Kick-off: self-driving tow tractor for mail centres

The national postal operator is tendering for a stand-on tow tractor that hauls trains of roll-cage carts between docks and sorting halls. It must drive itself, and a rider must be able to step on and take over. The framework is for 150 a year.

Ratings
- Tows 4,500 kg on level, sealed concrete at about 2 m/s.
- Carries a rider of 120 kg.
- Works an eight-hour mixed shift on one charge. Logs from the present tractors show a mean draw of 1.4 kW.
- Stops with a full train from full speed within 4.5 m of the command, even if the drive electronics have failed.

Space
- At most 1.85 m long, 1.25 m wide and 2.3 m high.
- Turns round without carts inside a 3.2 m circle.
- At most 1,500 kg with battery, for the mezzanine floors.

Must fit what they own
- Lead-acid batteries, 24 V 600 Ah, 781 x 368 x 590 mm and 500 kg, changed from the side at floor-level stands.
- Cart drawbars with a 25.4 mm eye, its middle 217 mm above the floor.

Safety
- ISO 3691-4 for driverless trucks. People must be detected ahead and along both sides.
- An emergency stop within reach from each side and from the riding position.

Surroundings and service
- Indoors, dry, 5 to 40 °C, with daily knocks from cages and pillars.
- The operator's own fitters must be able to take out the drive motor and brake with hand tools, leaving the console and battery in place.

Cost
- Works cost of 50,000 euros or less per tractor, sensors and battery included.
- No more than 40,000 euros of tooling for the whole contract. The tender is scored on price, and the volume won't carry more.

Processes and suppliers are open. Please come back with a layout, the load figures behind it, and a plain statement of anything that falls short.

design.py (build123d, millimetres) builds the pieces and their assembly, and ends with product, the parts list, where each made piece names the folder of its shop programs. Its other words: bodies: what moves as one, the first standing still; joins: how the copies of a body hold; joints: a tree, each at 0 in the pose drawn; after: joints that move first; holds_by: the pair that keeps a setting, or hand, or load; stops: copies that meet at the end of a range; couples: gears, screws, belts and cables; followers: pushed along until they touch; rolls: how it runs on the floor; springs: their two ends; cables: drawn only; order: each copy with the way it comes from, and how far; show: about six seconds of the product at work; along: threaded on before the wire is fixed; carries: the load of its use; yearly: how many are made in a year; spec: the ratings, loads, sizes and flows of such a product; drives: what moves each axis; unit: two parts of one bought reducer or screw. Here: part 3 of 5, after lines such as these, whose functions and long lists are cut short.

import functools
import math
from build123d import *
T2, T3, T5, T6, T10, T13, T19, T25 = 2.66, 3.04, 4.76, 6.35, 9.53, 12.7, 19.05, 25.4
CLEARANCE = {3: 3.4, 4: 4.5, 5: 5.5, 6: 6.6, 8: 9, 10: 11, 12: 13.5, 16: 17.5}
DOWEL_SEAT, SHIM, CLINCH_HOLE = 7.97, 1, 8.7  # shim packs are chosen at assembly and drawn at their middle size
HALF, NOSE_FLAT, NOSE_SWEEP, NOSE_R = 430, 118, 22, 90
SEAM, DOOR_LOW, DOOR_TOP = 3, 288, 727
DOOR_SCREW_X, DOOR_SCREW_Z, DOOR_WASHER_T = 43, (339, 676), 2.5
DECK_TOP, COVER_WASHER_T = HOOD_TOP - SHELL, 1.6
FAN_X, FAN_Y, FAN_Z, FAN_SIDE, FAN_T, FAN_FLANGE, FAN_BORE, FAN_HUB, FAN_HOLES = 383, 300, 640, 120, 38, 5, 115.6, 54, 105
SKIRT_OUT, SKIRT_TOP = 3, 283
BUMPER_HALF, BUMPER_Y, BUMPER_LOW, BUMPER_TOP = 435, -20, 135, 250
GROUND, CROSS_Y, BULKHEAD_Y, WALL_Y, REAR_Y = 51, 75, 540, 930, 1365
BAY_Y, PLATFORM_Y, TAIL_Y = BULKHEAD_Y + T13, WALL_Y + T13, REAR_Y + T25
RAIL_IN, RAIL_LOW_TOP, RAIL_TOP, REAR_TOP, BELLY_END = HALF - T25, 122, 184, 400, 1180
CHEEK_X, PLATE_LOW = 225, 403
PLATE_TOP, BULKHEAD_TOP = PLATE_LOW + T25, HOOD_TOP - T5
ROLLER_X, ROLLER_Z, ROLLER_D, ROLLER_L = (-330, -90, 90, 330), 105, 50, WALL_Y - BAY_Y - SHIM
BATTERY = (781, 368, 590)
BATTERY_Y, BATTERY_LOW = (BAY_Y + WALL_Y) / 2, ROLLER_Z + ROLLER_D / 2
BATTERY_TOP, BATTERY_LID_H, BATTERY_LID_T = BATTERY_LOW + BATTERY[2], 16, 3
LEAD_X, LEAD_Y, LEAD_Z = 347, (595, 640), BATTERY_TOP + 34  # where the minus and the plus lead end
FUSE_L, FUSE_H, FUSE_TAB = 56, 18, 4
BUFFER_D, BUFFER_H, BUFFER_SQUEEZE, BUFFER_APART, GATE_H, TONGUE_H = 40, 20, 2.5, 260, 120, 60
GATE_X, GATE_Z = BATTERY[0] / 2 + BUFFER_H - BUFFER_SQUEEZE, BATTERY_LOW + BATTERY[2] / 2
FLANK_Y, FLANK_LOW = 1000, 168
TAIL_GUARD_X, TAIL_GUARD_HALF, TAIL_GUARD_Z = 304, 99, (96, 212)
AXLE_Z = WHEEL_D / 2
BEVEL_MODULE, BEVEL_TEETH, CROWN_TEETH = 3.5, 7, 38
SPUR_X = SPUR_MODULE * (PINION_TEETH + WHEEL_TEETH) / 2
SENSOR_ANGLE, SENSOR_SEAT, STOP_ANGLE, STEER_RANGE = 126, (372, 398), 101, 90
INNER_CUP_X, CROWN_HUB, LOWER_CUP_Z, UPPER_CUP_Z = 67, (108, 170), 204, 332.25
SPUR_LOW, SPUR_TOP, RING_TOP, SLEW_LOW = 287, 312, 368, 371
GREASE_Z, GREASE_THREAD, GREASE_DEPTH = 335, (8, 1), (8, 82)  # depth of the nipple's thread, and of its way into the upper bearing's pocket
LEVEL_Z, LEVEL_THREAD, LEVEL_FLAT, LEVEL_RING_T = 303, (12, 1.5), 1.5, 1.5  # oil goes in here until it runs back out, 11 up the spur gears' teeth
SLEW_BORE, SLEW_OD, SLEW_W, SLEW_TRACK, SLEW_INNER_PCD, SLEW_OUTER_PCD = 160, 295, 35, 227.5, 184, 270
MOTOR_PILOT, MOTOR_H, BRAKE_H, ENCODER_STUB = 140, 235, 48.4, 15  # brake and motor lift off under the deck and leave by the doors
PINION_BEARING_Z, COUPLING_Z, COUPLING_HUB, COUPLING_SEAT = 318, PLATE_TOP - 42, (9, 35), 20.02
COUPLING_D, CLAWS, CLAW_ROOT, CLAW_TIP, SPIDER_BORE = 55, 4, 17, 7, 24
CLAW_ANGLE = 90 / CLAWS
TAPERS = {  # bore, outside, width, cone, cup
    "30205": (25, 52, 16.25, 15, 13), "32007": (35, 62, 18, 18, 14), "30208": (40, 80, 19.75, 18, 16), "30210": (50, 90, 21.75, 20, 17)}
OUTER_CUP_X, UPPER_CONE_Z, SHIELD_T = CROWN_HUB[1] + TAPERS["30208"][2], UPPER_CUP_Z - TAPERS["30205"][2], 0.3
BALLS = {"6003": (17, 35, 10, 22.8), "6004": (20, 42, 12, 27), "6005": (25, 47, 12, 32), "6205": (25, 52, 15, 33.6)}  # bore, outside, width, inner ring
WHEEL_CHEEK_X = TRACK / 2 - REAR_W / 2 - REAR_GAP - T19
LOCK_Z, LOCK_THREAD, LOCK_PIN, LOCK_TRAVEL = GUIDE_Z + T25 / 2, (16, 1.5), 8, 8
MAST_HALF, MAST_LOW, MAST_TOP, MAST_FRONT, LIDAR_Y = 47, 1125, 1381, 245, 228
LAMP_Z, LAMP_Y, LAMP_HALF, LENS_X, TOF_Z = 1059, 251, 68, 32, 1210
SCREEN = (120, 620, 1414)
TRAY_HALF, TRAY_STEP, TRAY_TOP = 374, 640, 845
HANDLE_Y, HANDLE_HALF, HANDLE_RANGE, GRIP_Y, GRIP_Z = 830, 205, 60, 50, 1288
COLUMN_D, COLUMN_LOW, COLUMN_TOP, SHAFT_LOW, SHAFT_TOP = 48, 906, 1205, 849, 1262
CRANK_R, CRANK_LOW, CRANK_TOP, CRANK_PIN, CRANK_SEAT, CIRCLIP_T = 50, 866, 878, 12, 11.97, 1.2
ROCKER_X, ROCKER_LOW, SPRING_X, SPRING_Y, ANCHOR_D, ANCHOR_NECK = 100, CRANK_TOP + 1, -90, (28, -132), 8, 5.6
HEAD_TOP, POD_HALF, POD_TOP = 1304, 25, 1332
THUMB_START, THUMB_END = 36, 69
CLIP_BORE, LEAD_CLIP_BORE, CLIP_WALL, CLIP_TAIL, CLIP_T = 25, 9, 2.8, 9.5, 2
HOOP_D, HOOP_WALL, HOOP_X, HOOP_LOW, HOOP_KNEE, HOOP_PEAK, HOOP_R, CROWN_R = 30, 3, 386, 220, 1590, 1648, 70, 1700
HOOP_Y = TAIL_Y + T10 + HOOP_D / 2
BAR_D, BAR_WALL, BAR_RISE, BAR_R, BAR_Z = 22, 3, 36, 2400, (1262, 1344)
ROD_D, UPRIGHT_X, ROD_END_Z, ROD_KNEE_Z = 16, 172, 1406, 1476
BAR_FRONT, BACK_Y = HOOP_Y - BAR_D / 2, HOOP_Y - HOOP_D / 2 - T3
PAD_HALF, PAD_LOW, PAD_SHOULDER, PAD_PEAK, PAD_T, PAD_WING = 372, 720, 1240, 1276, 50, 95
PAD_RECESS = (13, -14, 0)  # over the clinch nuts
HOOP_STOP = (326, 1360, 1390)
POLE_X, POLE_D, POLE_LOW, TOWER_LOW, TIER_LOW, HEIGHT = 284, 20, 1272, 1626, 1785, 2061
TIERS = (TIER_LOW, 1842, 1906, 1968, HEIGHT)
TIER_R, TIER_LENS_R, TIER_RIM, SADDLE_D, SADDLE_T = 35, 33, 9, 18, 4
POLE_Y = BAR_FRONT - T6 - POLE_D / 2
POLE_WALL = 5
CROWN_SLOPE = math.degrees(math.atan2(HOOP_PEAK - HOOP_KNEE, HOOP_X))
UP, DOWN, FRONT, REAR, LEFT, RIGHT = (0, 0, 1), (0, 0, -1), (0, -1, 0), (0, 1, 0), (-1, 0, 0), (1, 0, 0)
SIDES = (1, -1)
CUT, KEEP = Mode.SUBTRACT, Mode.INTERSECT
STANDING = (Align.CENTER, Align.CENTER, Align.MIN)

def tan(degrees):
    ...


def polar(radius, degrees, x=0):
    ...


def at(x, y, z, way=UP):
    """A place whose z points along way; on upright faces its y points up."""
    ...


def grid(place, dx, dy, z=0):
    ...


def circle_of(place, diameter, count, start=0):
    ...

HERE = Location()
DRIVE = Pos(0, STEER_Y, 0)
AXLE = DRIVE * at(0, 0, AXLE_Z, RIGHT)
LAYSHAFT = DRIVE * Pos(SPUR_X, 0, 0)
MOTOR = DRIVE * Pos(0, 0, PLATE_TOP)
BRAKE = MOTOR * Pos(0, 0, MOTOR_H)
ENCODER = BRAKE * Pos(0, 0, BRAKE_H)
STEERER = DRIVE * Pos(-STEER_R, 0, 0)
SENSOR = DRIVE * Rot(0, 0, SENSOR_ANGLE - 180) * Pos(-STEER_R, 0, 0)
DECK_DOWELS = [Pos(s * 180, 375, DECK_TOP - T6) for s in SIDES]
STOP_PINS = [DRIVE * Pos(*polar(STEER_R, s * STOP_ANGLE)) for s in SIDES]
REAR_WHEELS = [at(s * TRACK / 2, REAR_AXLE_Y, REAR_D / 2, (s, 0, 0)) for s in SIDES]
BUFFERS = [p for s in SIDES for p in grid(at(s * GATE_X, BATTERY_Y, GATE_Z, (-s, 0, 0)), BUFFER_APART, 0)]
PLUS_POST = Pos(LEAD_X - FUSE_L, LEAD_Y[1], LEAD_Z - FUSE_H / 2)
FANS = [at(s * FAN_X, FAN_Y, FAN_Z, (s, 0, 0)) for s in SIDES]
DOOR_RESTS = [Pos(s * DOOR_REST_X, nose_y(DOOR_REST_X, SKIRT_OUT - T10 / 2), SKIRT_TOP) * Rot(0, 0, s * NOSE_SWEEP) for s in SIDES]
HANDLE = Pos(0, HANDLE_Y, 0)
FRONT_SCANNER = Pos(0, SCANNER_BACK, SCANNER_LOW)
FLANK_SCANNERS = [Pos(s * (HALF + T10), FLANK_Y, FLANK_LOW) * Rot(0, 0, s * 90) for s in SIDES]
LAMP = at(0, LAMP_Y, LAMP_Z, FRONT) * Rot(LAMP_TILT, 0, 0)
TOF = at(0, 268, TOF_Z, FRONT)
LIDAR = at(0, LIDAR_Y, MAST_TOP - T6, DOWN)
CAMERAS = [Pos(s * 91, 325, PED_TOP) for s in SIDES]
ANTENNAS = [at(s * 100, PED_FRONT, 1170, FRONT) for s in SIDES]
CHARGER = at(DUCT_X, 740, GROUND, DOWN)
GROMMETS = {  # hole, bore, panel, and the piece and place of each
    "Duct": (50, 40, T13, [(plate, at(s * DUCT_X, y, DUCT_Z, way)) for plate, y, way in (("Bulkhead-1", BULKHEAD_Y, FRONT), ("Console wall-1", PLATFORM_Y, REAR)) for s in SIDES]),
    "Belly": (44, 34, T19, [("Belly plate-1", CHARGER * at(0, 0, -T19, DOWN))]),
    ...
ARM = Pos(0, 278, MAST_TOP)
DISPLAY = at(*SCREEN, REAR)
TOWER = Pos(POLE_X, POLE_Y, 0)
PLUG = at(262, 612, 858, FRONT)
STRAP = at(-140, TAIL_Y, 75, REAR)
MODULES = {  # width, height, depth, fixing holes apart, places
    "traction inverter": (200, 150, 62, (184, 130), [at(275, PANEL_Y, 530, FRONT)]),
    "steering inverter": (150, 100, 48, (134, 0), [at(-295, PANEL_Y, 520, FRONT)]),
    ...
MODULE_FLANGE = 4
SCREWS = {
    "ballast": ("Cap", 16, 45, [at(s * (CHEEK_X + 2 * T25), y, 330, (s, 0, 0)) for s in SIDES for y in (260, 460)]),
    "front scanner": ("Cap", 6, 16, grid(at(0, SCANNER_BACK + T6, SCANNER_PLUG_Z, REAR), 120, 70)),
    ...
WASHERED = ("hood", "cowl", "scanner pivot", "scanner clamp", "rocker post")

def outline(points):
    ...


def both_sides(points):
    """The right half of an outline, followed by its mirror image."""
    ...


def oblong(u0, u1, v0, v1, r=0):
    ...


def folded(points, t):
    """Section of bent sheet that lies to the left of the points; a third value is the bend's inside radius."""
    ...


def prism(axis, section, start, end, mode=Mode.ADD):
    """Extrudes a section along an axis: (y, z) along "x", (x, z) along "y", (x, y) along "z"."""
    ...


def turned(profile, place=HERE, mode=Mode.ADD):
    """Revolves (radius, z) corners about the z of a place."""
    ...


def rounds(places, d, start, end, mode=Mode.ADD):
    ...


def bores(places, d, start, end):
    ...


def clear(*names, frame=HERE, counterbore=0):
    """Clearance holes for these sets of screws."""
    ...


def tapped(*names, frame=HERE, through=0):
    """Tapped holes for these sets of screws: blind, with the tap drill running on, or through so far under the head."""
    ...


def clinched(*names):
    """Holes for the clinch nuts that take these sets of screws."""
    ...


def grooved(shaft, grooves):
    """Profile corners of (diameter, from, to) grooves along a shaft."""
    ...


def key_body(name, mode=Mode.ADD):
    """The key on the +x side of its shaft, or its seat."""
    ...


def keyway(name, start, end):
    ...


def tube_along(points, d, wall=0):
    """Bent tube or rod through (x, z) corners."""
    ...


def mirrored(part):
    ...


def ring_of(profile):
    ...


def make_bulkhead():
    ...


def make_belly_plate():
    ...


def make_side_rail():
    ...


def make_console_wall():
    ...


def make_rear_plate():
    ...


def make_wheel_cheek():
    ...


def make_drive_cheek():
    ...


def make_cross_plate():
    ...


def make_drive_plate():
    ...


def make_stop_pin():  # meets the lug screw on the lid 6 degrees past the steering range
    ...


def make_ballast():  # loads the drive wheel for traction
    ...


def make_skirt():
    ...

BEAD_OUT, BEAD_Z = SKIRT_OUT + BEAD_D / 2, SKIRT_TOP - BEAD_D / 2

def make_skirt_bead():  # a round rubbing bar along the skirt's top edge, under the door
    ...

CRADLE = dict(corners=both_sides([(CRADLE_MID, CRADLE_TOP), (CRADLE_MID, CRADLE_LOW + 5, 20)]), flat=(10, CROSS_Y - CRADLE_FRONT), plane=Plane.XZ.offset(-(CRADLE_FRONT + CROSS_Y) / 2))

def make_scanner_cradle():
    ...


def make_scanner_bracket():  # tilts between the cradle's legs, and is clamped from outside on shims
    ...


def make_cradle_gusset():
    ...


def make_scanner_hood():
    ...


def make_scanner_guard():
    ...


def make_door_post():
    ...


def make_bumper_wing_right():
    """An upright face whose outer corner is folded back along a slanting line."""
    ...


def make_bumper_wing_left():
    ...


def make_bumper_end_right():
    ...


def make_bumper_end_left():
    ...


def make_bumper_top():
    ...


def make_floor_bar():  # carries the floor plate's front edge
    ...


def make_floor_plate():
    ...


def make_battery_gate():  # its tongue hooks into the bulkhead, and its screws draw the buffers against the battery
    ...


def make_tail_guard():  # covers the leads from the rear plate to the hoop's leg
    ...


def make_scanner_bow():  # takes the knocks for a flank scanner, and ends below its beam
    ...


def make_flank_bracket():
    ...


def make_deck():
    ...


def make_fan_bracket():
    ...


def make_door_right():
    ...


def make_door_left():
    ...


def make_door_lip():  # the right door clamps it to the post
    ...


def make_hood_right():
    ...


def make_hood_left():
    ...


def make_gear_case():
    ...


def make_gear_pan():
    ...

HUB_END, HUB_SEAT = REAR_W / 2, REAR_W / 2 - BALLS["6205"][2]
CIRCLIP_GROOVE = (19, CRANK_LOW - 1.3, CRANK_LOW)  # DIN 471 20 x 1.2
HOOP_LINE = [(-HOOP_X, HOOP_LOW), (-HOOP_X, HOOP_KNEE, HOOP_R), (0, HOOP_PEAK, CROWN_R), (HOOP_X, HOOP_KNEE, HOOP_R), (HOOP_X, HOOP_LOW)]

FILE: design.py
BAR_END = HOOP_X - 9
BAR_LINE = [(-BAR_END, 0), (0, BAR_RISE, BAR_R), (BAR_END, 0)]
ROD_END = UPRIGHT_X - BAR_D / 2 - 0.7
ROD_LINE = [(-ROD_END, 0), (0, 13, 1200), (ROD_END, 0)]
STAY_RUN = HOOP_X - HOOP_D / 2 - UPRIGHT_X - BAR_D / 2
STAY_LENGTH, STAY_SLOPE = math.hypot(STAY_RUN, ROD_KNEE_Z - ROD_END_Z), math.degrees(math.atan2(ROD_KNEE_Z - ROD_END_Z, STAY_RUN))


def arch(line, x, out):
    """Height and slope at x of a face that lies so far above the middle arc of a line."""
    (x0, z0, *_), (_, peak, radius) = line[len(line) // 2 - 1:len(line) // 2 + 1]
    centre = peak - radius * math.hypot(x0, peak - z0) / -x0
    return centre + math.sqrt((radius + out) ** 2 - x ** 2), math.degrees(math.asin(x / (radius + out)))


UPRIGHT_FOOT, UPRIGHT_HEAD = arch(BAR_LINE, UPRIGHT_X, BAR_D / 2), arch(HOOP_LINE, UPRIGHT_X, -HOOP_D / 2 - 0.05)


def make_hoop():
    with BuildPart() as hoop:
        tube_along(HOOP_LINE, HOOP_D, HOOP_WALL)
        bores([at(s * HOOP_X, 0, 1302, FRONT) for s in SIDES], 15, 0, HOOP_D)  # cable exits
    return hoop.part


def crossbar():
    """An arched tube, notched at both ends for the hoop."""
    tube_along(BAR_LINE, BAR_D, BAR_WALL)
    bores(grid(HERE, 2 * HOOP_X, 0), HOOP_D, -BAR_D, BAR_D)


def make_lower_bar():
    with BuildPart() as bar:
        crossbar()
    return bar.part


def make_middle_bar():
    with BuildPart() as bar:
        crossbar()
        tapped("sign", frame=Pos(0, HOOP_Y, BAR_Z[1]), through=30)
    return bar.part


def make_upper_rod():
    with BuildPart() as rod:
        tube_along(ROD_LINE, ROD_D)
    return rod.part


def mitre(z, degrees, keep):
    split(bisect_by=Plane((0, 0, z), z_dir=(-tan(degrees), 0, 1)), keep=keep)


def make_hoop_stay():
    with BuildPart() as stay:
        rounds([HERE], ROD_D, -10, STAY_LENGTH + 10)
        mitre(0, STAY_SLOPE, Keep.TOP)
        mitre(STAY_LENGTH, STAY_SLOPE, Keep.BOTTOM)
    return stay.part


def make_upright():
    with BuildPart() as upright:
        turned(oblong(BAR_D / 2 - BAR_WALL, BAR_D / 2, BAR_Z[1], HOOP_PEAK))
        mitre(BAR_Z[1] + UPRIGHT_FOOT[0], -UPRIGHT_FOOT[1], Keep.TOP)
        mitre(UPRIGHT_HEAD[0], -UPRIGHT_HEAD[1], Keep.BOTTOM)
    return upright.part


def make_hoop_foot():
    with BuildPart() as foot:
        prism("y", oblong(HOOP_X - 44, HOOP_X + 44, 230, 395, 8), TAIL_Y, TAIL_Y + T10)
        clear("hoop")
    return foot.part


def make_back_panel():
    with BuildPart() as panel:
        prism("y", oblong(-HOOP_X - 3, HOOP_X + 3, REAR_TOP + 5, 1225, 10), BACK_Y, BACK_Y + T3)
        clear("pad")
    return panel.part


def make_pad_plate():
    with BuildPart() as plate:
        prism("y", oblong(15 - PAD_HALF, PAD_HALF - 15, PAD_LOW + 15, PAD_SHOULDER - 20, 40), BACK_Y - T3, BACK_Y)
        prism("y", oblong(-240, 240, 820, 1120, 40), BACK_Y - T3, BACK_Y, CUT)
        clinched("pad")
    return plate.part


def make_back_pad():
    back = BACK_Y - T3
    with BuildPart() as pad:
        prism("y", both_sides([(PAD_HALF, PAD_LOW, 50), (PAD_HALF, PAD_SHOULDER, 50), (0, PAD_PEAK, BAR_R)]), back - PAD_WING - 20, back)
        draft(pad.faces().filter_by(lambda f: abs(f.normal_at().Y) < 0.1), Plane.XZ.offset(-back), 2)
        prism("z", both_sides([(190, back - PAD_T, 150), (290, back - PAD_WING, 60), (PAD_HALF + 10, back - PAD_WING), (PAD_HALF + 10, back + 5)]), PAD_LOW - 5, PAD_PEAK, KEEP)
        front = pad.faces().filter_by(lambda f: f.normal_at().Y < -0.5)
        fillet(front.edges().filter_by(lambda e: e.bounding_box().size.Z < 100 or abs(e.center().X) > PAD_HALF - 10), 20)
        bores(SCREWS["pad"][3], *PAD_RECESS)
    return pad.part


@functools.cache
def stop_bracket_blank():
    x, y, z = HOOP_STOP
    with BuildPart() as bracket:
        prism("z", folded([(x, y - 36), (x, BAR_FRONT, 5), (x - 28, BAR_FRONT)], T5), z - 52, z + 36)
    return bracket.part


def make_stop_bracket_right():
    with BuildPart() as bracket:
        add(stop_bracket_blank())
        tapped("hoop stop", through=10)
    return bracket.part


def make_stop_bracket_left():
    with BuildPart() as bracket:
        add(mirrored(stop_bracket_blank()))
        tapped("hoop stop", through=10)
    return bracket.part


def make_sign_plate():
    with BuildPart() as plate:
        prism("y", oblong(-166, 166, 1326, 1390, 5), BAR_FRONT - T3, BAR_FRONT)
        clear("sign")
    return plate.part


def make_pole_strap():
    with BuildPart() as strap:
        prism("y", oblong(POLE_X - 10, POLE_X + 10, BAR_Z[0], 1456, 3), BAR_FRONT - T6, BAR_FRONT)
        tapped("pole", through=35)
    return strap.part


def make_pole_eye():  # steadies the pole at the hoop's crown
    reach, top = POLE_Y - HOOP_Y, -HOOP_D / 2
    with BuildPart() as eye:
        prism("z", both_sides([(17, reach - 17, 15), (17, 10)]), top - T5, top)
        bores([Pos(0, reach, top)], POLE_D + 1.5, -T5, 0)
    return eye.part


def make_tower_pole():
    with BuildPart() as pole:
        turned(oblong(POLE_D / 2 - POLE_WALL, POLE_D / 2, POLE_LOW, TOWER_LOW + 40))
        bores([at(0, 0, 1477, RIGHT)], 9, 0, POLE_D)
        clear("pole", frame=TOWER)
    return pole.part


# ---------------------------------------------------------------- standard parts

HEADS = {"Cap": {3: (5.5, 3, 2.5), 4: (7, 4, 3), 5: (8.5, 5, 4), 6: (10, 6, 5), 8: (13, 8, 6), 10: (16, 10, 8), 12: (18, 12, 10), 16: (24, 16, 14)},  # across, high, key
         "Button": {5: (9.5, 2.75, 3), 6: (10.5, 3.3, 4), 8: (14, 4.4, 5), 10: (17.5, 5.5, 6)},
         "Set": {8: (8, 0, 4)}, "Dog": {8: (8, 0, 4)}}
STANDARDS = {"Cap": "ISO4762", "Button": "ISO7380", "Set": "ISO4026"}


def hexagon(across):
    return [polar(across / math.sqrt(3), 60 * k) for k in range(6)]


@functools.cache
def make_screw(kind, d, length):
    across, high, key = HEADS[kind][d]
    head = {"Cap": [(across / 2, 0), (across / 2, 0.9 * high), (0.45 * across, high)], "Set": [], "Dog": [],
            "Button": [(across / 2, 0), (across / 2, 0.2 * high), (0.38 * across, 0.75 * high), (0.62 * key, high)]}[kind]
    dog = [(2.75, -length), (2.75, 4 - length)] if kind == "Dog" else []
    end = dog[1][1] if dog else -length
    with BuildPart() as screw:
        turned([(0, -length), *dog, (d / 2 - 0.5, end), (d / 2, end + 0.5), (d / 2, 0), *head, (0, high)])
        prism("z", hexagon(key), high - 0.55 * (high or d), high, CUT)
    return screw.part


def make_dowel(d, length):
    return ring_of([(0, 0), (d / 2 - 0.4, 0), (d / 2, 1), (d / 2, length - 1), (d / 2 - 0.4, length), (0, length)])


def make_key(name):
    with BuildPart() as key:
        key_body(name)
    return key.part


def make_lock_nut():
    with BuildPart() as nut:
        prism("z", hexagon(24), 0, 14.8)
        rounds([HERE], 22.6, 0, 19.6)
        bores([HERE], 16, 0, 19.6)
    return nut.part


def make_plain_ring(bore, outside, width):
    return ring_of(oblong(bore / 2, outside / 2, 0, width))


def make_shim(bore, outside):
    return make_plain_ring(bore + 0.06, outside, SHIM)


def make_saddle_washer():
    with BuildPart() as washer:
        turned([(CLEARANCE[5] / 2, 0), (SADDLE_D / 2, 0, 2), (SADDLE_D / 2, -SADDLE_T - 3), (CLEARANCE[5] / 2, -SADDLE_T - 3)])
        bores([at(0, 0, -SADDLE_T - POLE_D / 2, REAR)], POLE_D, -SADDLE_D, SADDLE_D)
    return washer.part


def make_spring_pin(d, length):  # as driven in, its slot shut
    return ring_of([(0.3 * d, 0), (d / 2 - 0.4, 0), (d / 2 + 0.02, 1.5), (d / 2 + 0.02, length - 1.5), (d / 2 - 0.4, length), (0.3 * d, length)])


def make_clinch_nut():
    return ring_of([(3, -0.9), (CLINCH_HOLE / 2, -0.9), (CLINCH_HOLE / 2, 0), (5.5, 0), (5.5, 4), (3, 4)])


def make_cable_clip(bore):
    radius, screw = bore / 2 + CLIP_WALL, bore / 2 + CLIP_TAIL
    with BuildPart() as clip:
        rounds([at(0, 0, radius, REAR)], 2 * radius - 0.2, -7.5, 7.5)
        prism("z", oblong(0, screw + 8, -7.5, 7.5), 0, CLIP_T)
        bores([at(0, 0, radius, REAR)], bore, -7.5, 7.5)
        bores([Pos(screw, 0, 0)], CLEARANCE[6], 0, CLIP_T)
    return clip.part


def make_grommet(hole, bore, panel):
    a, b, lip = bore / 2, hole / 2, 2
    return ring_of([(a, lip, 1), (b + lip, lip, 1), (b + lip, 0), (b, 0), (b, -panel), (b + 1.2, -panel), (b, -panel - 3), (a, -panel - 3, 1)])


def make_hoop_bush():
    bore = HOOP_D / 2 - HOOP_WALL
    ribs = [corner for z in (2, 6, 10) for corner in ((bore - 1, z), (bore + 0.2, z), (bore + 0.2, z + 1.5), (bore - 1, z + 3))]
    return ring_of([(9, -3, 1), (HOOP_D / 2, -3, 2), (HOOP_D / 2, 0), (bore - 1, 0), *ribs, (9, 13)])


def make_anchor_pin():  # the neck keeps the spring's hook
    return ring_of([(0, 0), (3.6, 0), (4.02, 1), *grooved(ANCHOR_D + 0.04, [(ANCHOR_NECK, 22.5, 25.5)]), (4.02, 28, 1), (0, 28)])


def make_circlip():
    inner = CIRCLIP_GROOVE[0] / 2
    with BuildPart() as clip:
        rounds([Pos(0, 0.5)], 2 * inner + 4.2, 0, CIRCLIP_T)
        prism("z", oblong(-5.8, 5.8, -inner - 3.5, 0, 1), 0, CIRCLIP_T)
        bores([HERE], 2 * inner, 0, CIRCLIP_T)
        prism("z", oblong(-1.8, 1.8, -inner - 4, 0), 0, CIRCLIP_T, CUT)
        bores(grid(Pos(0, -inner - 1.3), 7.6, 0), 2, 0, CIRCLIP_T)
    return clip.part


def make_buffer():  # drawn at its free height, into the battery that it presses on
    return ring_of([(0, -10), (4, -10), (4, 0), (BUFFER_D / 2, 0), (BUFFER_D / 2, BUFFER_H, 2), (0, BUFFER_H)])


def make_door_rest():
    with BuildPart() as rest:
        prism("z", oblong(-12.5, 12.5, -4.5, 4.5, 2), 0, DOOR_LOW - SKIRT_TOP)
    return rest.part


def make_lock_body():
    with BuildPart() as body:
        turned([(0, -26), (LOCK_THREAD[0] / 2 - 1, -26), (LOCK_THREAD[0] / 2, -25), (LOCK_THREAD[0] / 2, 0), (0, 0)])
        prism("z", hexagon(19), 0, 8)
        bores([HERE], LOCK_PIN + 0.06, -26, 8)
    return body.part


def make_lock_plunger():
    tip, r = -26 - LOCK_TRAVEL, LOCK_PIN / 2
    return ring_of([(0, tip), (r - 0.6, tip), (r, tip + 0.6), (r, 8), (9.5, 8), (9.5, 19, 6), (15.5, 25, 2), (15.5, 37, 8), (0, 37)])


def ball_track(size, gap, recess=0):  # the row of balls is a ridge on the outer ring that runs in the inner one's groove
    _, _, width, ring = BALLS[size]
    r, z = ring / 2 + gap, width / 2
    return [(r, width - recess), (r, z + 1), (r - 0.8, z), (r, z - 1), (r, recess)]


def make_ball_inner(size):
    bore, _, width, _ = BALLS[size]
    return ring_of([(bore / 2, 0), (bore / 2, width), *ball_track(size, 0)])


def make_ball_outer(size):
    _, outside, width, _ = BALLS[size]
    shield = outside / 2 - 5
    return ring_of([(shield, 0.3), (shield, 0), (outside / 2, 0), (outside / 2, width), (shield, width), (shield, width - 0.3), *ball_track(size, 0.02, 0.3)])


def raceway(size, z):
    bore, outside, *_ = TAPERS[size]
    return bore / 2 + 0.32 * (outside - bore) + z * tan(14)


def make_taper_cup(size):
    _, outside, _, _, cup = TAPERS[size]
    return ring_of([(raceway(size, 0), 0), (outside / 2, 0, 1.5), (outside / 2, cup), (raceway(size, cup), cup)])


def make_taper_cone(size):
    bore, outside, width, cone, cup = TAPERS[size]
    rib = bore / 2 + 0.24 * (outside - bore)
    return ring_of([(bore / 2, width - cone), (rib - 3, width - cone), (rib - 3, 3), (raceway(size, 2) - 0.02, 2), (raceway(size, cup - 1) - 0.02, cup - 1), (rib, cup + 0.5), (rib, width), (bore / 2, width, 1.5)])


def make_shaft_seal(shaft, outside, width):
    a, b = shaft / 2 - 0.3, outside / 2 + 0.1
    return ring_of([(a + 1, 0), (b, 0), (b, width), (b - 2, width), (b - 2, 2), (a + 3, 2), (a + 3, width - 1), (a, width - 1), (a, width - 3), (a + 1, 2)])


def slew_track(gap):
    r, z = SLEW_TRACK / 2 + gap, SLEW_LOW + SLEW_W / 2
    return [(r, SLEW_LOW + SLEW_W), (r, z + 10), (r + 10, z), (r, z - 10), (r, SLEW_LOW)]


def make_slewing_outer():
    with BuildPart() as ring:
        turned([(SLEW_OD / 2, SLEW_LOW, 1), (SLEW_OD / 2, SLEW_LOW + SLEW_W, 1), *slew_track(0.1)])
        clear("slewing", frame=DRIVE, counterbore=17.5)
    return ring.part


def make_slewing_inner():
    with BuildPart() as ring:
        turned([(SLEW_BORE / 2, SLEW_LOW, 1.5), (SLEW_BORE / 2, SLEW_LOW + SLEW_W, 1.5), *slew_track(0)])
        tapped("ring to bearing", frame=DRIVE, through=55)
    return ring.part


def make_oil_plug(high):
    with BuildPart() as plug:
        rounds([HERE], 10, -12, 0)
        prism("z", hexagon(14), 0, high)
    return plug.part


def make_level_plug():  # DIN 908
    r, pitch = LEVEL_THREAD[0] / 2, LEVEL_THREAD[1]
    undercut = [(r, -1.5 * pitch), (r - 0.8 * pitch, -1.5 * pitch), (r - 0.8 * pitch, 0)]
    with BuildPart() as plug:
        turned([(0, -12), (r - 0.7 * pitch, -12), (r, 0.7 * pitch - 12), *undercut, (8.5, 0), (8.5, 2.5), (8, 3), (0, 3)])
        prism("z", hexagon(6), -4, 3, CUT)
    return plug.part


def make_grease_nipple():  # DIN 71412 A
    r = GREASE_THREAD[0] / 2
    with BuildPart() as nipple:
        prism("z", Rot(0, 0, 30) * outline(hexagon(9)), 0, 3)
        turned([(0, -5.5), (r - 0.6, -5.5), (r, -4.9), (r, 0), (3, 3), (2.45, 4.4), (2.45, 5.8), (3.25, 6.8), (3.25, 7.9), (1.6, 10.5), (1, 10.5), (1, 10), (0, 10)])
        with Locations((0, 0, 9.6)):
            Sphere(0.9)
        bores([HERE], 2.5, -5.5, 3)
    return nipple.part


def make_grease_shield(size):  # turns with the cone; its lip runs on the cup's face
    bore, outside, width, _, cup = TAPERS[size]
    lip, knee = outside / 2 - 0.6, outside / 2 - 4
    return ring_of([(bore / 2 + 0.05, width), (knee, width), (lip - SHIELD_T, cup + 1), (lip - SHIELD_T, cup + 0.02), (lip, cup + 0.02), (lip, cup + 1.1), (knee + 0.1, width + SHIELD_T), (bore / 2 + 0.05, width + SHIELD_T)])


# ---------------------------------------------------------------- bought drive parts

ROTOR_END, ROTOR_STEP = (COUPLING_Z + z - PLATE_TOP for z in COUPLING_HUB)
ROTOR = [(0, ROTOR_END), (9, ROTOR_END), (COUPLING_SEAT / 2, ROTOR_END + 1), (COUPLING_SEAT / 2, ROTOR_STEP), (12, ROTOR_STEP), (12, 12), (15, 12), (15, 45), (50, 45), (50, 190), (15, 190), (15, 225), (10, 225),
         (10, MOTOR_H + 26), (6, MOTOR_H + 26), (6, MOTOR_H + BRAKE_H + ENCODER_STUB), (0, MOTOR_H + BRAKE_H + ENCODER_STUB)]
PHASE_POSTS = [at(128, y, 580 - PLATE_TOP, RIGHT) for y in (28, 0, -28)]
GEARMOTOR_H = 240


def make_traction_motor():
    with BuildPart() as motor:
        turned([(12.3, -4), (MOTOR_PILOT / 2 - 0.03, -4), (MOTOR_PILOT / 2 - 0.03, 0), (120, 0), (120, 14), (82, 14), (82, MOTOR_H), (10.1, MOTOR_H), (10.1, 225.1), (15.05, 225.1), (15.05, 205),
                (50.5, 205), (50.5, 30), (15.05, 30), (15.05, 11.9), (12.3, 11.9)])
        with Locations((0, 0, 30)), PolarLocations(85, 24):
            Box(10, 5, 180, align=STANDING)
        prism("z", oblong(70, 118, -46, 46, 5), 120, 184)
        rounds(PHASE_POSTS, 14, -12, 0)
        clear("motor", frame=MOTOR)
        tapped("brake", frame=MOTOR)
    return motor.part


def make_traction_rotor():
    with BuildPart() as rotor:
        turned(ROTOR)
        key_body("brake", CUT)
        key_body("rotor", CUT)
    return rotor.part


def sectors(count, start, end):
    """So many wedges round the axis, the first between two angles."""
    return [[(0, 0), *[polar(COUPLING_D, a + 360 * k / count) for a in (start, end)]] for k in range(count)]


def make_coupling_hub():  # fail-safe: the steel claws of the two hubs overlap by 14, so that brake and encoder stay coupled to the wheel if the spider wears away
    with BuildPart() as hub:
        rounds([HERE], COUPLING_D, -CLAW_TIP, COUPLING_HUB[1])
        bores([HERE], 2 * CLAW_ROOT, -CLAW_TIP, COUPLING_HUB[0])
        for gap in sectors(CLAWS, 1.5 * CLAW_ANGLE, 4.5 * CLAW_ANGLE):
            prism("z", gap, -CLAW_TIP, COUPLING_HUB[0], CUT)
        chamfer(hub.edges().group_by(Axis.Z)[0].filter_by(GeomType.LINE), 1)
        bores([HERE], 20, *COUPLING_HUB)
        keyway("pinion", *COUPLING_HUB)
    return hub.part


def make_coupling_spider():  # lies on the lower hub, and leaves the upper one 1 of end float
    low, high = -COUPLING_HUB[0], COUPLING_HUB[0] - 1
    with BuildPart() as spider:
        turned(oblong(SPIDER_BORE / 2, COUPLING_D / 2 - 0.5, low, high))
        for claw in sectors(2 * CLAWS, 0.5 * CLAW_ANGLE, 1.5 * CLAW_ANGLE):
            prism("z", claw, low, high, CUT)
        turned(oblong(SPIDER_BORE / 2, CLAW_ROOT - 0.5, low, high))
    return spider.part

def make_brake():
    with BuildPart() as brake:
        turned([(50, 0), (64, 0), (64, BRAKE_H), (16, BRAKE_H), (16, 22), (20, 22), (20, 10.3), (50, 10.3)])
        clear("brake", frame=BRAKE)
        tapped("encoder", frame=BRAKE)
    return brake.part


def make_brake_disc():
    with BuildPart() as disc:
        turned([(10, 0.3), (48, 0.3), (48, 10), (17, 10), (17, 20), (10, 20)])
        keyway("brake", 0, 20)
    return disc.part


def make_motor_encoder():
    with BuildPart() as encoder:
        prism("z", oblong(-42, 42, -9, 9, 4), 0, 3)
        rounds([HERE], 58, 0, 38)
        bores([HERE], 18.1, 0, 25)
        clear("encoder", frame=ENCODER)
    return encoder.part


def make_gearmotor():
    z = PLATE_TOP
    with BuildPart() as case:
        prism("z", oblong(-47, 47, -47, 47, 8), z, z + 10)
        turned([(0, z - 6), (29.97, z - 6), (29.97, z), (40, z), (40, z + 105), (0, z + 105)])
        prism("z", oblong(-35, 35, -35, 35, 14), z + 105, z + GEARMOTOR_H)
        turned([(0, z - 6), (14.05, z - 6), (14.05, z + 19.9), (20.1, z + 19.9), (20.1, z + 40.1), (0, z + 40.1)], mode=CUT)
        clear("steering motor", frame=STEERER)
    return case.part


def make_gearmotor_shaft():
    with BuildPart() as shaft:
        turned([(0, 342), (11, 342), (11, 370), (14, 370), (14, PLATE_TOP + 20), (20, PLATE_TOP + 20), (20, PLATE_TOP + 40), (0, PLATE_TOP + 40)])
        key_body("steering", CUT)
        tapped("steering pinion", frame=STEERER)
    return shaft.part


def make_angle_sensor():
    z = PLATE_TOP
    with BuildPart() as case:
        prism("z", oblong(-12, 12, -44, 44, 6), z, z + 4)
        turned([(5.05, z - 10), (17.95, z - 10), (17.95, z), (29, z), (29, z + 50), (0, z + 50), (0, z + 20.1), (8.1, z + 20.1), (8.1, z + 9.9), (5.05, z + 9.9)])
        bores([HERE], 10.1, z - 1, z + 5)
        clear("angle sensor", frame=SENSOR)
    return case.part


def make_angle_sensor_shaft():
    end, step = SENSOR_SEAT
    with BuildPart() as shaft:
        turned([(0, end), (4.5, end), (5, end + 0.5), (5, step), (7, step), (7, PLATE_TOP - 11), (5, PLATE_TOP - 11), (5, PLATE_TOP + 10), (8, PLATE_TOP + 10), (8, PLATE_TOP + 20), (0, PLATE_TOP + 20)])
        key_body("sensor", CUT)
        tapped("sensor pinion", frame=SENSOR)
    return shaft.part


CROWN_HEEL, CROWN_TOE, BEVEL_TIP = BEVEL_MODULE * CROWN_TEETH / 2, 45, 33.4  # the pinion's long teeth pass the lower cone's bore of 35
BEVEL_SLOPE = BEVEL_TIP / 2 / CROWN_HEEL


def make_bevel_pinion():  # drawn to the tips of its teeth
    cone = [(r * BEVEL_SLOPE, AXLE_Z + r) for r in (CROWN_TOE, CROWN_HEEL)]
    seat = LOWER_CUP_Z + TAPERS["32007"][2]
    with BuildPart() as pinion:
        turned([(0, cone[0][1]), *cone, (BEVEL_TIP / 2, 200), (17.505, 203), (17.505, seat), (21.5, seat), (21.5, SPUR_LOW), (15, SPUR_LOW), (15, 315.5), (12.505, 315.5), (12.505, 332), (0, 332)])
        key_body("spur", CUT)
    return pinion.part


def make_crown_wheel():  # drawn to the roots of its teeth
    cone = [(r, SPUR_X + r * BEVEL_SLOPE + 0.7) for r in (CROWN_TOE, CROWN_HEEL)]
    start, end = CROWN_HUB
    with BuildPart() as crown:
        turned([(22.5, start, 1.5), (32, start), (34, 114), (43, 114), *cone, (CROWN_HEEL, 128), (36, 132, 4), (36, end - 8), (29, end), (22.5, end)])
        keyway("crown", start, end)
    return crown.part


def make_tyre(diameter, width, seat):
    return ring_of([(seat / 2, -width / 2), (diameter / 2, 2 - width / 2, 7), (diameter / 2, width / 2 - 2, 7), (seat / 2, width / 2)])


# ---------------------------------------------------------------- bought electrics

BATTERY_PLAN = oblong(-BATTERY[0] / 2, BATTERY[0] / 2, BATTERY_Y - BATTERY[1] / 2, BATTERY_Y + BATTERY[1] / 2, 6)
POST_H = 10
TERMINALS = {  # on the face of each module
    "traction inverter": [(x, 50) for x in (-64, -32, 0, 32, 64)] + [(-50, -45), (0, -45), (50, -45), (-25, -45)],
    "steering inverter": [(-38, 25), (0, 25), (38, 25), (20, -25)],
    "safety controller": [(x, y) for y in (30, 0, -30) for x in (-44, -22, 0, 22, 44)],
    "converter": [(-28, 0), (28, 0), (0, 0)],  # output, input, enable
    "brake relay": [(0, 0), (-32, 0), (32, 0)],  # from the inverter, to the brake, coils and feedback
    "contactor": [(-14, 12), (14, 12), (0, -16)], "fuse holder": [(-25, 0), (25, 0)], "horn": [(0, 0)],
    "charge fuse": [(-25, 0), (25, 0)], "key relay": [(x, 0) for x in (-36, -18, 0, 18, 36)],
    "fuse block": [(x, y) for y in (12, -12) for x in (-33, -11, 11)] + [(33, 12)],
    "computer": [(x, y) for y in (35, -35) for x in (-80, -48, -16, 16, 48, 80)], "switch": [(-28, 0), (28, 0), (0, -18)], "inertial sensor": [(0, 0)]}


def make_module(name):
    width, height, depth, apart, _ = MODULES[name]
    with BuildPart() as module:
        prism("z", oblong(-width / 2, width / 2, -height / 2, height / 2, 3), 0, MODULE_FLANGE)
        if name == "horn":
            turned([(0, 1), (22, 1), (36, 16), (36, depth - 4), (30, depth), (0, depth)])
        else:
            prism("z", oblong(16 - width / 2, width / 2 - 16, -height / 2, height / 2, 5), 0, depth)
        if name in ("computer", "converter"):
            with Locations((0, 0, depth)), GridLocations(1, 8, 1, 5 if name == "computer" else 1), Locations(*([(0, 0)] if name == "computer" else [(0, y) for y in (-24, -16, 16, 24)])):
                Box(width, 4, 16, mode=CUT)
        rounds([Pos(x, y, depth) for x, y in TERMINALS[name]], 14, 0, POST_H)
        bores(grid(HERE, *apart), CLEARANCE[5], 0, MODULE_FLANGE)
    return module.part


def make_battery():  # twelve cells in a steel tray
    with BuildPart() as battery:
        prism("z", BATTERY_PLAN, BATTERY_LOW, BATTERY_TOP)
        with Locations((0, BATTERY_Y, BATTERY_TOP)):
            with GridLocations(126, 100, 6, 2):
                Cylinder(17, 11, align=STANDING)
            with GridLocations(126, 270, 5, 2):
                Box(96, 24, 9, align=STANDING)
        rounds([Pos(LEAD_X - 12, LEAD_Y[0])], 24, BATTERY_TOP, LEAD_Z + 10)
        rounds([PLUS_POST], 24, -30, 0)
        rounds(SCREWS["battery lid"][3], 14, -BATTERY_LID_H, -BATTERY_LID_T)
        tapped("battery fuse", "battery lid")
    return battery.part


def make_battery_fuse():
    with BuildPart() as fuse:
        prism("z", oblong(-12, FUSE_L, -10, 10, 2), 0, FUSE_TAB)
        prism("z", oblong(15, FUSE_L, -10, 10, 2), 0, FUSE_H)
        clear("battery fuse", frame=PLUS_POST)
    return fuse.part


def make_battery_lid():  # covers links, posts and fuse; the slots let the gas out
    long, wide, _ = BATTERY
    with BuildPart() as lid:
        for wall, mode in ((0, Mode.ADD), (BATTERY_LID_T, CUT)):
            prism("z", oblong(wall - long / 2, long / 2 - wall, BATTERY_Y - wide / 2 + wall, BATTERY_Y + wide / 2 - wall, 6 - wall), BATTERY_TOP, BATTERY_TOP + BATTERY_LID_H - wall, mode)
            prism("z", oblong(270 + wall, LEAD_X + 8 - wall, LEAD_Y[0] - 22 + wall, LEAD_Y[1] + 22 - wall, 6 - wall), BATTERY_TOP, LEAD_Z + 18 - wall, mode)
        bores([at(LEAD_X, y, LEAD_Z, RIGHT) for y in LEAD_Y], 15, 0, 10)
        with Locations((0, BATTERY_Y, BATTERY_TOP)), GridLocations(42, 1, 18, 1):
            Box(5, 60, 20, align=STANDING, mode=CUT)
        clear("battery lid")
    return lid.part


def make_battery_roller():
    long = ROLLER_L
    return ring_of([(5, 0), (8.5, 0), (8.5, 4), (ROLLER_D / 2, 4, 2), (ROLLER_D / 2, long - 4, 2), (8.5, long - 4), (8.5, long), (5, long), (5, long - 22), (0, long - 22), (0, 22), (5, 22)])


def make_battery_plug():
    with BuildPart() as plug:
        prism("z", oblong(-95, 95, -35, 35, 4), 0, 33)
        prism("z", oblong(-1, 1, -35, 35), 28, 33, CUT)
        clear("plug", frame=PLUG)
    return plug.part


def make_charging_block():
    with BuildPart() as block:
        prism("z", oblong(-100, 100, -60, 60, 6), 0, 6)
        prism("x", both_sides([(60, 6), (45, 14)]), -78, 78)
        for s in SIDES:  # the two copper pads
            prism("z", oblong(s * 17, s * 67, -42, 42, 4), 14, 17)
        bores([HERE], 50, 0, 4)
        clear("charger", frame=CHARGER)
    return block.part


def make_antistatic_strap():  # its end trails on the floor
    floor = -STRAP.position.Z
    with BuildPart() as strap:
        prism("x", folded([(floor, 85), (floor, 0, 25), (12, 0)], 3), -12, 12)
        clear("strap", frame=STRAP)
    return strap.part


def make_fan_frame():
    with BuildPart() as frame:
        for z in (0, FAN_T - FAN_FLANGE):
            prism("z", oblong(-FAN_SIDE / 2, FAN_SIDE / 2, -FAN_SIDE / 2, FAN_SIDE / 2, 6), z, z + FAN_FLANGE)
        rounds([HERE], FAN_SIDE - 0.4, 0, FAN_T)
        bores([HERE], FAN_BORE, 0, FAN_T)
        rounds([HERE], FAN_HUB, 0, FAN_FLANGE)
        with PolarLocations(0, 2, angular_range=180):
            Box(FAN_SIDE - 2, 5, FAN_FLANGE, align=STANDING)
        bores(grid(HERE, FAN_HOLES, FAN_HOLES), 4.3, 0, FAN_T)
    return frame.part


def make_fan_rotor():  # flat blades
    with BuildPart() as rotor:
        with Locations((0, 0, (FAN_FLANGE + FAN_T) / 2)), PolarLocations(FAN_BORE / 3, 5):
            Box(FAN_BORE / 3, 40, 1.5, rotation=(40, 0, 0))
        rounds([HERE], FAN_BORE - 3, 0, FAN_T, KEEP)
        rounds([HERE], FAN_HUB, FAN_FLANGE, FAN_T - 0.5)
    return rotor.part


def make_presence_mat():
    with BuildPart() as mat:
        prism("z", oblong(-390, 390, PLATFORM_Y + 10, REAR_Y - 12, 15), RAIL_TOP + T6, RAIL_TOP + T6 + 14)
        with Locations((0, (PLATFORM_Y + REAR_Y) / 2, RAIL_TOP + T6 + 14)), GridLocations(1, 30, 1, 12):
            Box(730, 8, 4, mode=CUT)
    return mat.part


SCANNER_PLAN = [(77.5, 0), (-77.5, 0), (-77.5, -160, 70), (77.5, -160, 70)]
SCANNER_LED = at(14, -152, 157, FRONT)


def scanner_display(mode):
    prism("y", both_sides([(37, 166, 2), (26, 146, 18)]), -165, -148, mode)


def make_front_scanner():
    with BuildPart() as body:
        prism("z", SCANNER_PLAN, 0, 185)
        prism("z", oblong(-80, 80, -165, -58), 10, 108, CUT)
        scanner_display(CUT)
        tapped("front scanner", frame=FRONT_SCANNER)
    return body.part


def make_front_scanner_window():
    with BuildPart() as window:
        axis = Pos(0, -94, 0)
        turned([(0, 10), (64, 10), (64, 24, 2), (58, 24), (48, 98), (0, 98)], axis)
        rounds([axis * Pos(*polar(59.5, -15 - 25 * k)) for k in range(7)], 7, 20, 33)  # the sensors that watch the window for dirt
        prism("z", oblong(-71, 71, -68, -58), 10, 100)
        prism("z", SCANNER_PLAN, 98, 108)
        prism("z", oblong(-80, 80, -58, 5), 0, 110, CUT)
    return window.part


def make_front_scanner_display():
    with BuildPart() as display:
        prism("z", SCANNER_PLAN, 140, 180)
        scanner_display(KEEP)
        bores([SCANNER_LED], 11, 0, 10)
    return display.part


def make_front_scanner_led():
    return ring_of([(0, 0), (5.5, 0), (5.5, 8.5, 2), (0, 8.5)])


FLANK_PLAN = [(51, -8), (-51, -8), (-51, -107, 30), (51, -107, 30)]


def make_flank_scanner():
    with BuildPart() as body:
        prism("z", FLANK_PLAN, 16, 106)
    return body.part


def make_flank_scanner_cradle():
    with BuildPart() as cradle:
        prism("z", oblong(-55, 55, -80, 0), 0, 98)
        prism("z", FLANK_PLAN, 0, 16)
        prism("z", FLANK_PLAN, 16, 106, CUT)
        tapped("flank scanner", frame=FLANK_SCANNERS[0], through=18)
    return cradle.part


def make_flank_scanner_window():
    with BuildPart() as window:
        turned([(0, 106), (40, 106), (36, 114), (46, 152), (48, 152), (48, 160), (0, 160)], Pos(0, -58, 0))
    return window.part


def make_stop_base():
    with BuildPart() as base:
        prism("z", oblong(-34, 34, -34, 34, 5), 0, 24)
        prism("z", oblong(-31.5, 31.5, -31.5, 31.5, 3), 3, 24, CUT)
        bores(grid(HERE, 40, 54), CLEARANCE[4], 0, 3)
    return base.part


def make_stop_lid():
    with BuildPart() as lid:
        prism("z", oblong(-37, 37, -37, 37, 6), 24, 52)
        fillet(lid.edges().group_by(Axis.Z)[-1], 4)
        turned([(0, 52), (25, 52), (18, 72), (0, 72)])
    return lid.part


def make_stop_head():
    return ring_of([(0, 72), (15, 72), (15, 74), (20, 74), (19, 90, 6), (0, 90)])


def make_console_stop_head():
    return ring_of([(0, 11), (9, 11), (9, 20), (20, 20, 1.5), (20, 39, 9), (0, 39)])


def make_blue_lamp():
    with BuildPart() as lamp:
        prism("z", oblong(-LAMP_HALF + 2, LAMP_HALF - 2, -38, 38, 36), -22, 28)
        fillet(lamp.edges().group_by(Axis.Z)[0], 10)
        rounds([Rot(0, 90, 0)], 22, -LAMP_HALF, LAMP_HALF)
        bores(grid(HERE, 2 * LENS_X, 0), 56, 22, 28)
        tapped("lamp", frame=LAMP)
    return lamp.part


def make_lens():
    return ring_of([(0, 22), (28, 22), (28, 29), (16, 36, 25), (0, 36)])


def make_tof_camera():
    half = MAST_HALF - T5 - SHIM
    with BuildPart() as camera:
        prism("z", oblong(-half, half, -20, 20, 3), -24, 32)
        bores([Pos(-24, 0, 32)], 14, -4, 0)
        prism("z", oblong(-8, 30, -11, 11, 3), 31, 32, CUT)
        tapped("tof", frame=TOF)
    return camera.part


def make_lidar():
    with BuildPart() as lidar:
        turned([(0, -48), (8, -48), (8, 0), (36, 0, 2), (36, 16), (0, 16)])
        tapped("lidar", frame=LIDAR)
    return lidar.part


def make_lidar_window():
    return ring_of([(0, 16), (35, 16), (35, 46), (33, 48), (35, 50), (35, 80, 10), (0, 80)])


def make_lidar_plug():
    return ring_of([(8, -10), (13, -10), (17, -22), (17, -52, 6), (0, -52), (0, -48), (8, -48)])


def make_depth_camera():
    with BuildPart() as camera:
        prism("y", oblong(-45, 45, 0, 31, 4), -16, 14)
        prism("y", oblong(-41, 41, 4, 26, 3), -16, -14, CUT)
        bores([at(x, -14, 15, FRONT) for x in (-28, 0, 28)], 11, -2, 0)
        tapped("camera", frame=CAMERAS[0])
    return camera.part


def make_antenna():
    with BuildPart() as antenna:
        prism("z", oblong(-32, 32, -22, 22, 12), 0, 24)
        fillet(antenna.edges().group_by(Axis.Z)[-1], 10)
        tapped("antenna", frame=ANTENNAS[0])
    return antenna.part


def make_panel_fitting(hole, bezel, high, deep, key=0):
    """A button, switch or socket for a hole in a panel."""
    with BuildPart() as fitting:
        turned([(0, -deep), (hole / 2, -deep), (hole / 2, 0), (bezel / 2, 0), (bezel / 2, high - 2), (bezel / 2 - 2, high), (0, high)])
        if key:
            prism("x", oblong(-12, 12, high - 2, high + key, 5), -1.5, 1.5)
    return fitting.part


def make_screen_arm():
    foot, head = Vector(0, 0, 28), Vector(SCREEN) - ARM.position - Vector(0, 34, 0)
    link = Plane(foot, z_dir=head - foot).location
    with BuildPart() as arm:
        prism("z", oblong(-30, 30, -18, 18, 8), 0, 5)
        rounds([HERE], 16, 0, foot.Z)
        turned([(0, -14), (16, -14, 10), (16, (head - foot).length + 14, 10), (0, (head - foot).length + 14)], link)
        turned([(0, -48), (26, -48, 4), (26, -30, 4), (9, -28), (9, 0), (0, 0)], Pos(foot + (head - foot) * 0.4))
        rounds([at(*head, REAR)], 16, 0, 31)
        prism("y", oblong(head.X - 45, head.X + 45, head.Z - 45, head.Z + 45, 6), head.Y + 30, head.Y + 34)
        clear("arm", "screen", frame=ARM)
    return arm.part


def make_touchscreen():
    with BuildPart() as screen:
        prism("z", oblong(-72, 72, -63, 63, 5), 0, 30)
        prism("z", oblong(-63, 63, -50, 52), 29, 30, CUT)
        tapped("screen", frame=DISPLAY)
    return screen.part


def bayonet(z):
    """The collar by which a tier locks on the one below, from outside to the axis."""
    return [(24, z), (24, z + 5), (28, z + 5), (28, z + 9), (0, z + 9)]


def make_tower_base():
    collar = [(27, TOWER_LOW + 46), (30, TOWER_LOW + 48), (30, TOWER_LOW + 60), (27, TOWER_LOW + 62)]
    return ring_of([(POLE_D / 2, TOWER_LOW), (22, TOWER_LOW), (27, TOWER_LOW + 10), *collar, (23, TOWER_LOW + 70, 8), (33, TOWER_LOW + 105, 40), (TIER_R, TIER_LOW), *bayonet(TIER_LOW),
                    (0, TOWER_LOW + 40), (POLE_D / 2, TOWER_LOW + 40)])


def make_tower_tier(k):
    low, high = TIERS[k:k + 2]
    top = [(TIER_LENS_R, high, 10), (0, high)] if high == HEIGHT else [(TIER_LENS_R, high), *bayonet(high)]
    return ring_of([*bayonet(low)[::-1], (TIER_R, low, 1), (TIER_R, low + TIER_RIM, 1), (TIER_LENS_R, low + TIER_RIM), *top])


def make_grip():
    return ring_of([(10, THUMB_END + 1), (17, THUMB_END + 1), (15, 76), (17.5, 125, 300), (15, HANDLE_HALF - 25), (10, HANDLE_HALF - 25)])


def make_throttle_housing():  # holds the wheel's sensors, return spring and stops
    return ring_of([(10, POD_HALF + 1), (32, POD_HALF + 1, 2), (32, THUMB_START - 0.2), (13, THUMB_START - 0.2), (13, THUMB_END - 2), (15, THUMB_END - 2), (15, THUMB_END + 1), (10, THUMB_END + 1)])


def make_thumb_wheel():
    with BuildPart() as wheel:
        turned([(13.05, THUMB_START), (33, THUMB_START, 2), (30, THUMB_END, 12), (15.5, THUMB_END), (15.5, THUMB_END - 2.2), (13.05, THUMB_END - 2.2)])
        bores(circle_of(HERE, 70, 10), 10, 0, THUMB_END + 1)
    return wheel.part


def make_angle_reader():
    with BuildPart() as reader:
        prism("z", oblong(-22, 22, 27, 80, 3), TRAY_TOP, TRAY_TOP + 3)
        prism("z", oblong(-15, 15, 21.5, 43, 1), TRAY_TOP, TRAY_TOP + 18)
        clear("reader", frame=HANDLE)
    return reader.part


# ---------------------------------------------------------------- assembly

def screw_name(kind, d, length):
    return f"{kind} screw M{d}x{length}"


def placed(*size):
    return [place * make_screw(*size) for entry in SCREWS.values() if entry[:3] == size for place in entry[3]]


def copies(places, piece):
    return [place * piece for place in places]


def grommets(name):
    return copies([place for _, place in GROMMETS[name][3]], make_grommet(*GROMMETS[name][:3]))


def shifted(x, t):
    """A plate between x and x + t, and its copy on the other side."""
    return [HERE, Pos(-2 * x - t, 0, 0)]


def turned_round(y):
    return [HERE, Pos(0, 2 * y, 0) * Rot(0, 0, 180)]


def turned_over(z):
    return [HERE, Pos(0, 0, 2 * z) * Rot(0, 180, 0)]


HOOP, BEHIND = Pos(0, HOOP_Y, 0), Pos(0, 0, -SHIM)
INNER_BEARING, OUTER_BEARING = AXLE * Pos(0, 0, INNER_CUP_X), AXLE * at(0, 0, OUTER_CUP_X, DOWN)
LOWER_BEARING, UPPER_BEARING = LAYSHAFT * Pos(0, 0, LOWER_CUP_Z), LAYSHAFT * at(0, 0, UPPER_CUP_Z, DOWN)
COLUMN_BEARINGS = [HANDLE * Pos(0, 0, COLUMN_LOW), HANDLE * Pos(0, 0, COLUMN_TOP - 12)]
REAR_BEARINGS = [wheel * Pos(0, 0, z) for wheel in REAR_WHEELS for z in (HUB_SEAT, -HUB_END)]
SPACER_SEATS = [wheel * at(0, 0, s * HUB_END, (0, 0, s)) for wheel in REAR_WHEELS for s in SIDES]
SCANNER_SHIMS = [place * Pos(0, 0, -COVER_WASHER_T - CRADLE["flat"][0]) * BEHIND for name in ("scanner pivot", "scanner clamp") for place in SCREWS[name][3]]
CAMERA_SHIMS = [place * Pos(0, 0, -T5) * BEHIND for place in SCREWS["tof"][3]]  # fill the room between the range camera and the mast's welded cheeks
EYE_X = POLE_X + (HOOP_D + T5) / 2 * math.sin(math.radians(CROWN_SLOPE))
EYE = HOOP * Pos(EYE_X, 0, HOOP_PEAK - EYE_X * tan(CROWN_SLOPE)) * Rot(0, CROWN_SLOPE, 0)
STAY = Pos(HOOP_X - HOOP_D / 2, HOOP_Y, ROD_END_Z) * Rot(0, STAY_SLOPE - 90, 0)

if __name__ == "__main__":
    assembly = Compound(children=[
        HERE * make_bulkhead(),  # Bulkhead-1
        HERE * make_belly_plate(),  # Belly plate-1
        *copies(shifted(RAIL_IN, T25), make_side_rail()),  # Side rail
        HERE * make_console_wall(),  # Console wall-1
        HERE * make_rear_plate(),  # Rear plate-1
        *copies(shifted(WHEEL_CHEEK_X, T19), make_wheel_cheek()),  # Wheel cheek
        *copies(shifted(CHEEK_X, T25), make_drive_cheek()),  # Drive cheek
        HERE * make_cross_plate(),  # Cross plate-1
        DRIVE * make_drive_plate(),  # Drive plate-1
        *copies(STOP_PINS, make_stop_pin()),  # Stop pin
        *copies(turned_over((BUMPER_LOW + SKIRT_TOP) / 2), make_skirt()),  # Skirt
        *copies([side * at(0, 0, BEAD_Z) * Rot(-90, 0, 0) for side in turned_over(BEAD_Z)], make_skirt_bead()),  # Skirt bead
        HERE * make_scanner_cradle(),  # Scanner cradle-1
        *copies(turned_round(BUMPER_Y - T10 / 2), make_cradle_gusset()),  # Cradle gusset
        HERE * make_scanner_hood(),  # Scanner hood-1
        HERE * make_scanner_guard(),  # Scanner guard-1
        HERE * make_scanner_bracket(),  # Scanner bracket-1
        *copies(SCANNER_SHIMS, make_shim(6, 12)),  # Scanner shim
        HERE * make_door_post(),  # Door post-1
        HERE * make_bumper_wing_right(),  # Bumper wing right-1
        HERE * make_bumper_wing_left(),  # Bumper wing left-1
        HERE * make_bumper_end_right(),  # Bumper end right-1
        HERE * make_bumper_end_left(),  # Bumper end left-1
        *copies(turned_over(BUMPER_TOP - T5 / 2), make_bumper_top()),  # Bumper top
        *copies(shifted(CHEEK_X + T25, T25), make_ballast()),  # Ballast
        HERE * make_floor_bar(),  # Floor bar-1
        HERE * make_floor_plate(),  # Floor plate-1
        *copies(shifted(GATE_X, T10), make_battery_gate()),  # Battery gate
        *copies(BUFFERS, make_buffer()),  # Gate buffer
        *copies(shifted(TAIL_GUARD_X, 0), make_tail_guard()),  # Tail guard
        *copies(turned_round(FLANK_Y), make_scanner_bow()),  # Scanner bow
        *copies(shifted(HALF, T10), make_flank_bracket()),  # Flank bracket
        HERE * make_deck(),  # Deck-1
        *copies(DECK_DOWELS, make_dowel(8, 16)),  # Deck dowel
        *copies(turned_round(FAN_Y), make_fan_bracket()),  # Fan bracket
        *copies(FANS, make_fan_frame()),  # Fan frame
        *copies(FANS, make_fan_rotor()),  # Fan rotor
        *copies(DOOR_RESTS, make_door_rest()),  # Door rest
        HERE * make_door_right(),  # Door right-1
        HERE * make_door_left(),  # Door left-1
        HERE * make_door_lip(),  # Door lip-1
        *copies([at(DOOR_SCREW_X, 0, z, FRONT) for z in DOOR_SCREW_Z], make_plain_ring(10.5, 30, DOOR_WASHER_T)),  # Door washer
        HERE * make_hood_right(),  # Hood right-1
        HERE * make_hood_left(),  # Hood left-1
        *copies([place * Pos(0, 0, -COVER_WASHER_T) for name in WASHERED for place in SCREWS[name][3]], make_plain_ring(6.4, 18, COVER_WASHER_T)),  # Cover washer
        DRIVE * make_gear_case(),  # Gear case-1
        DRIVE * make_gear_pan(),  # Gear pan-1
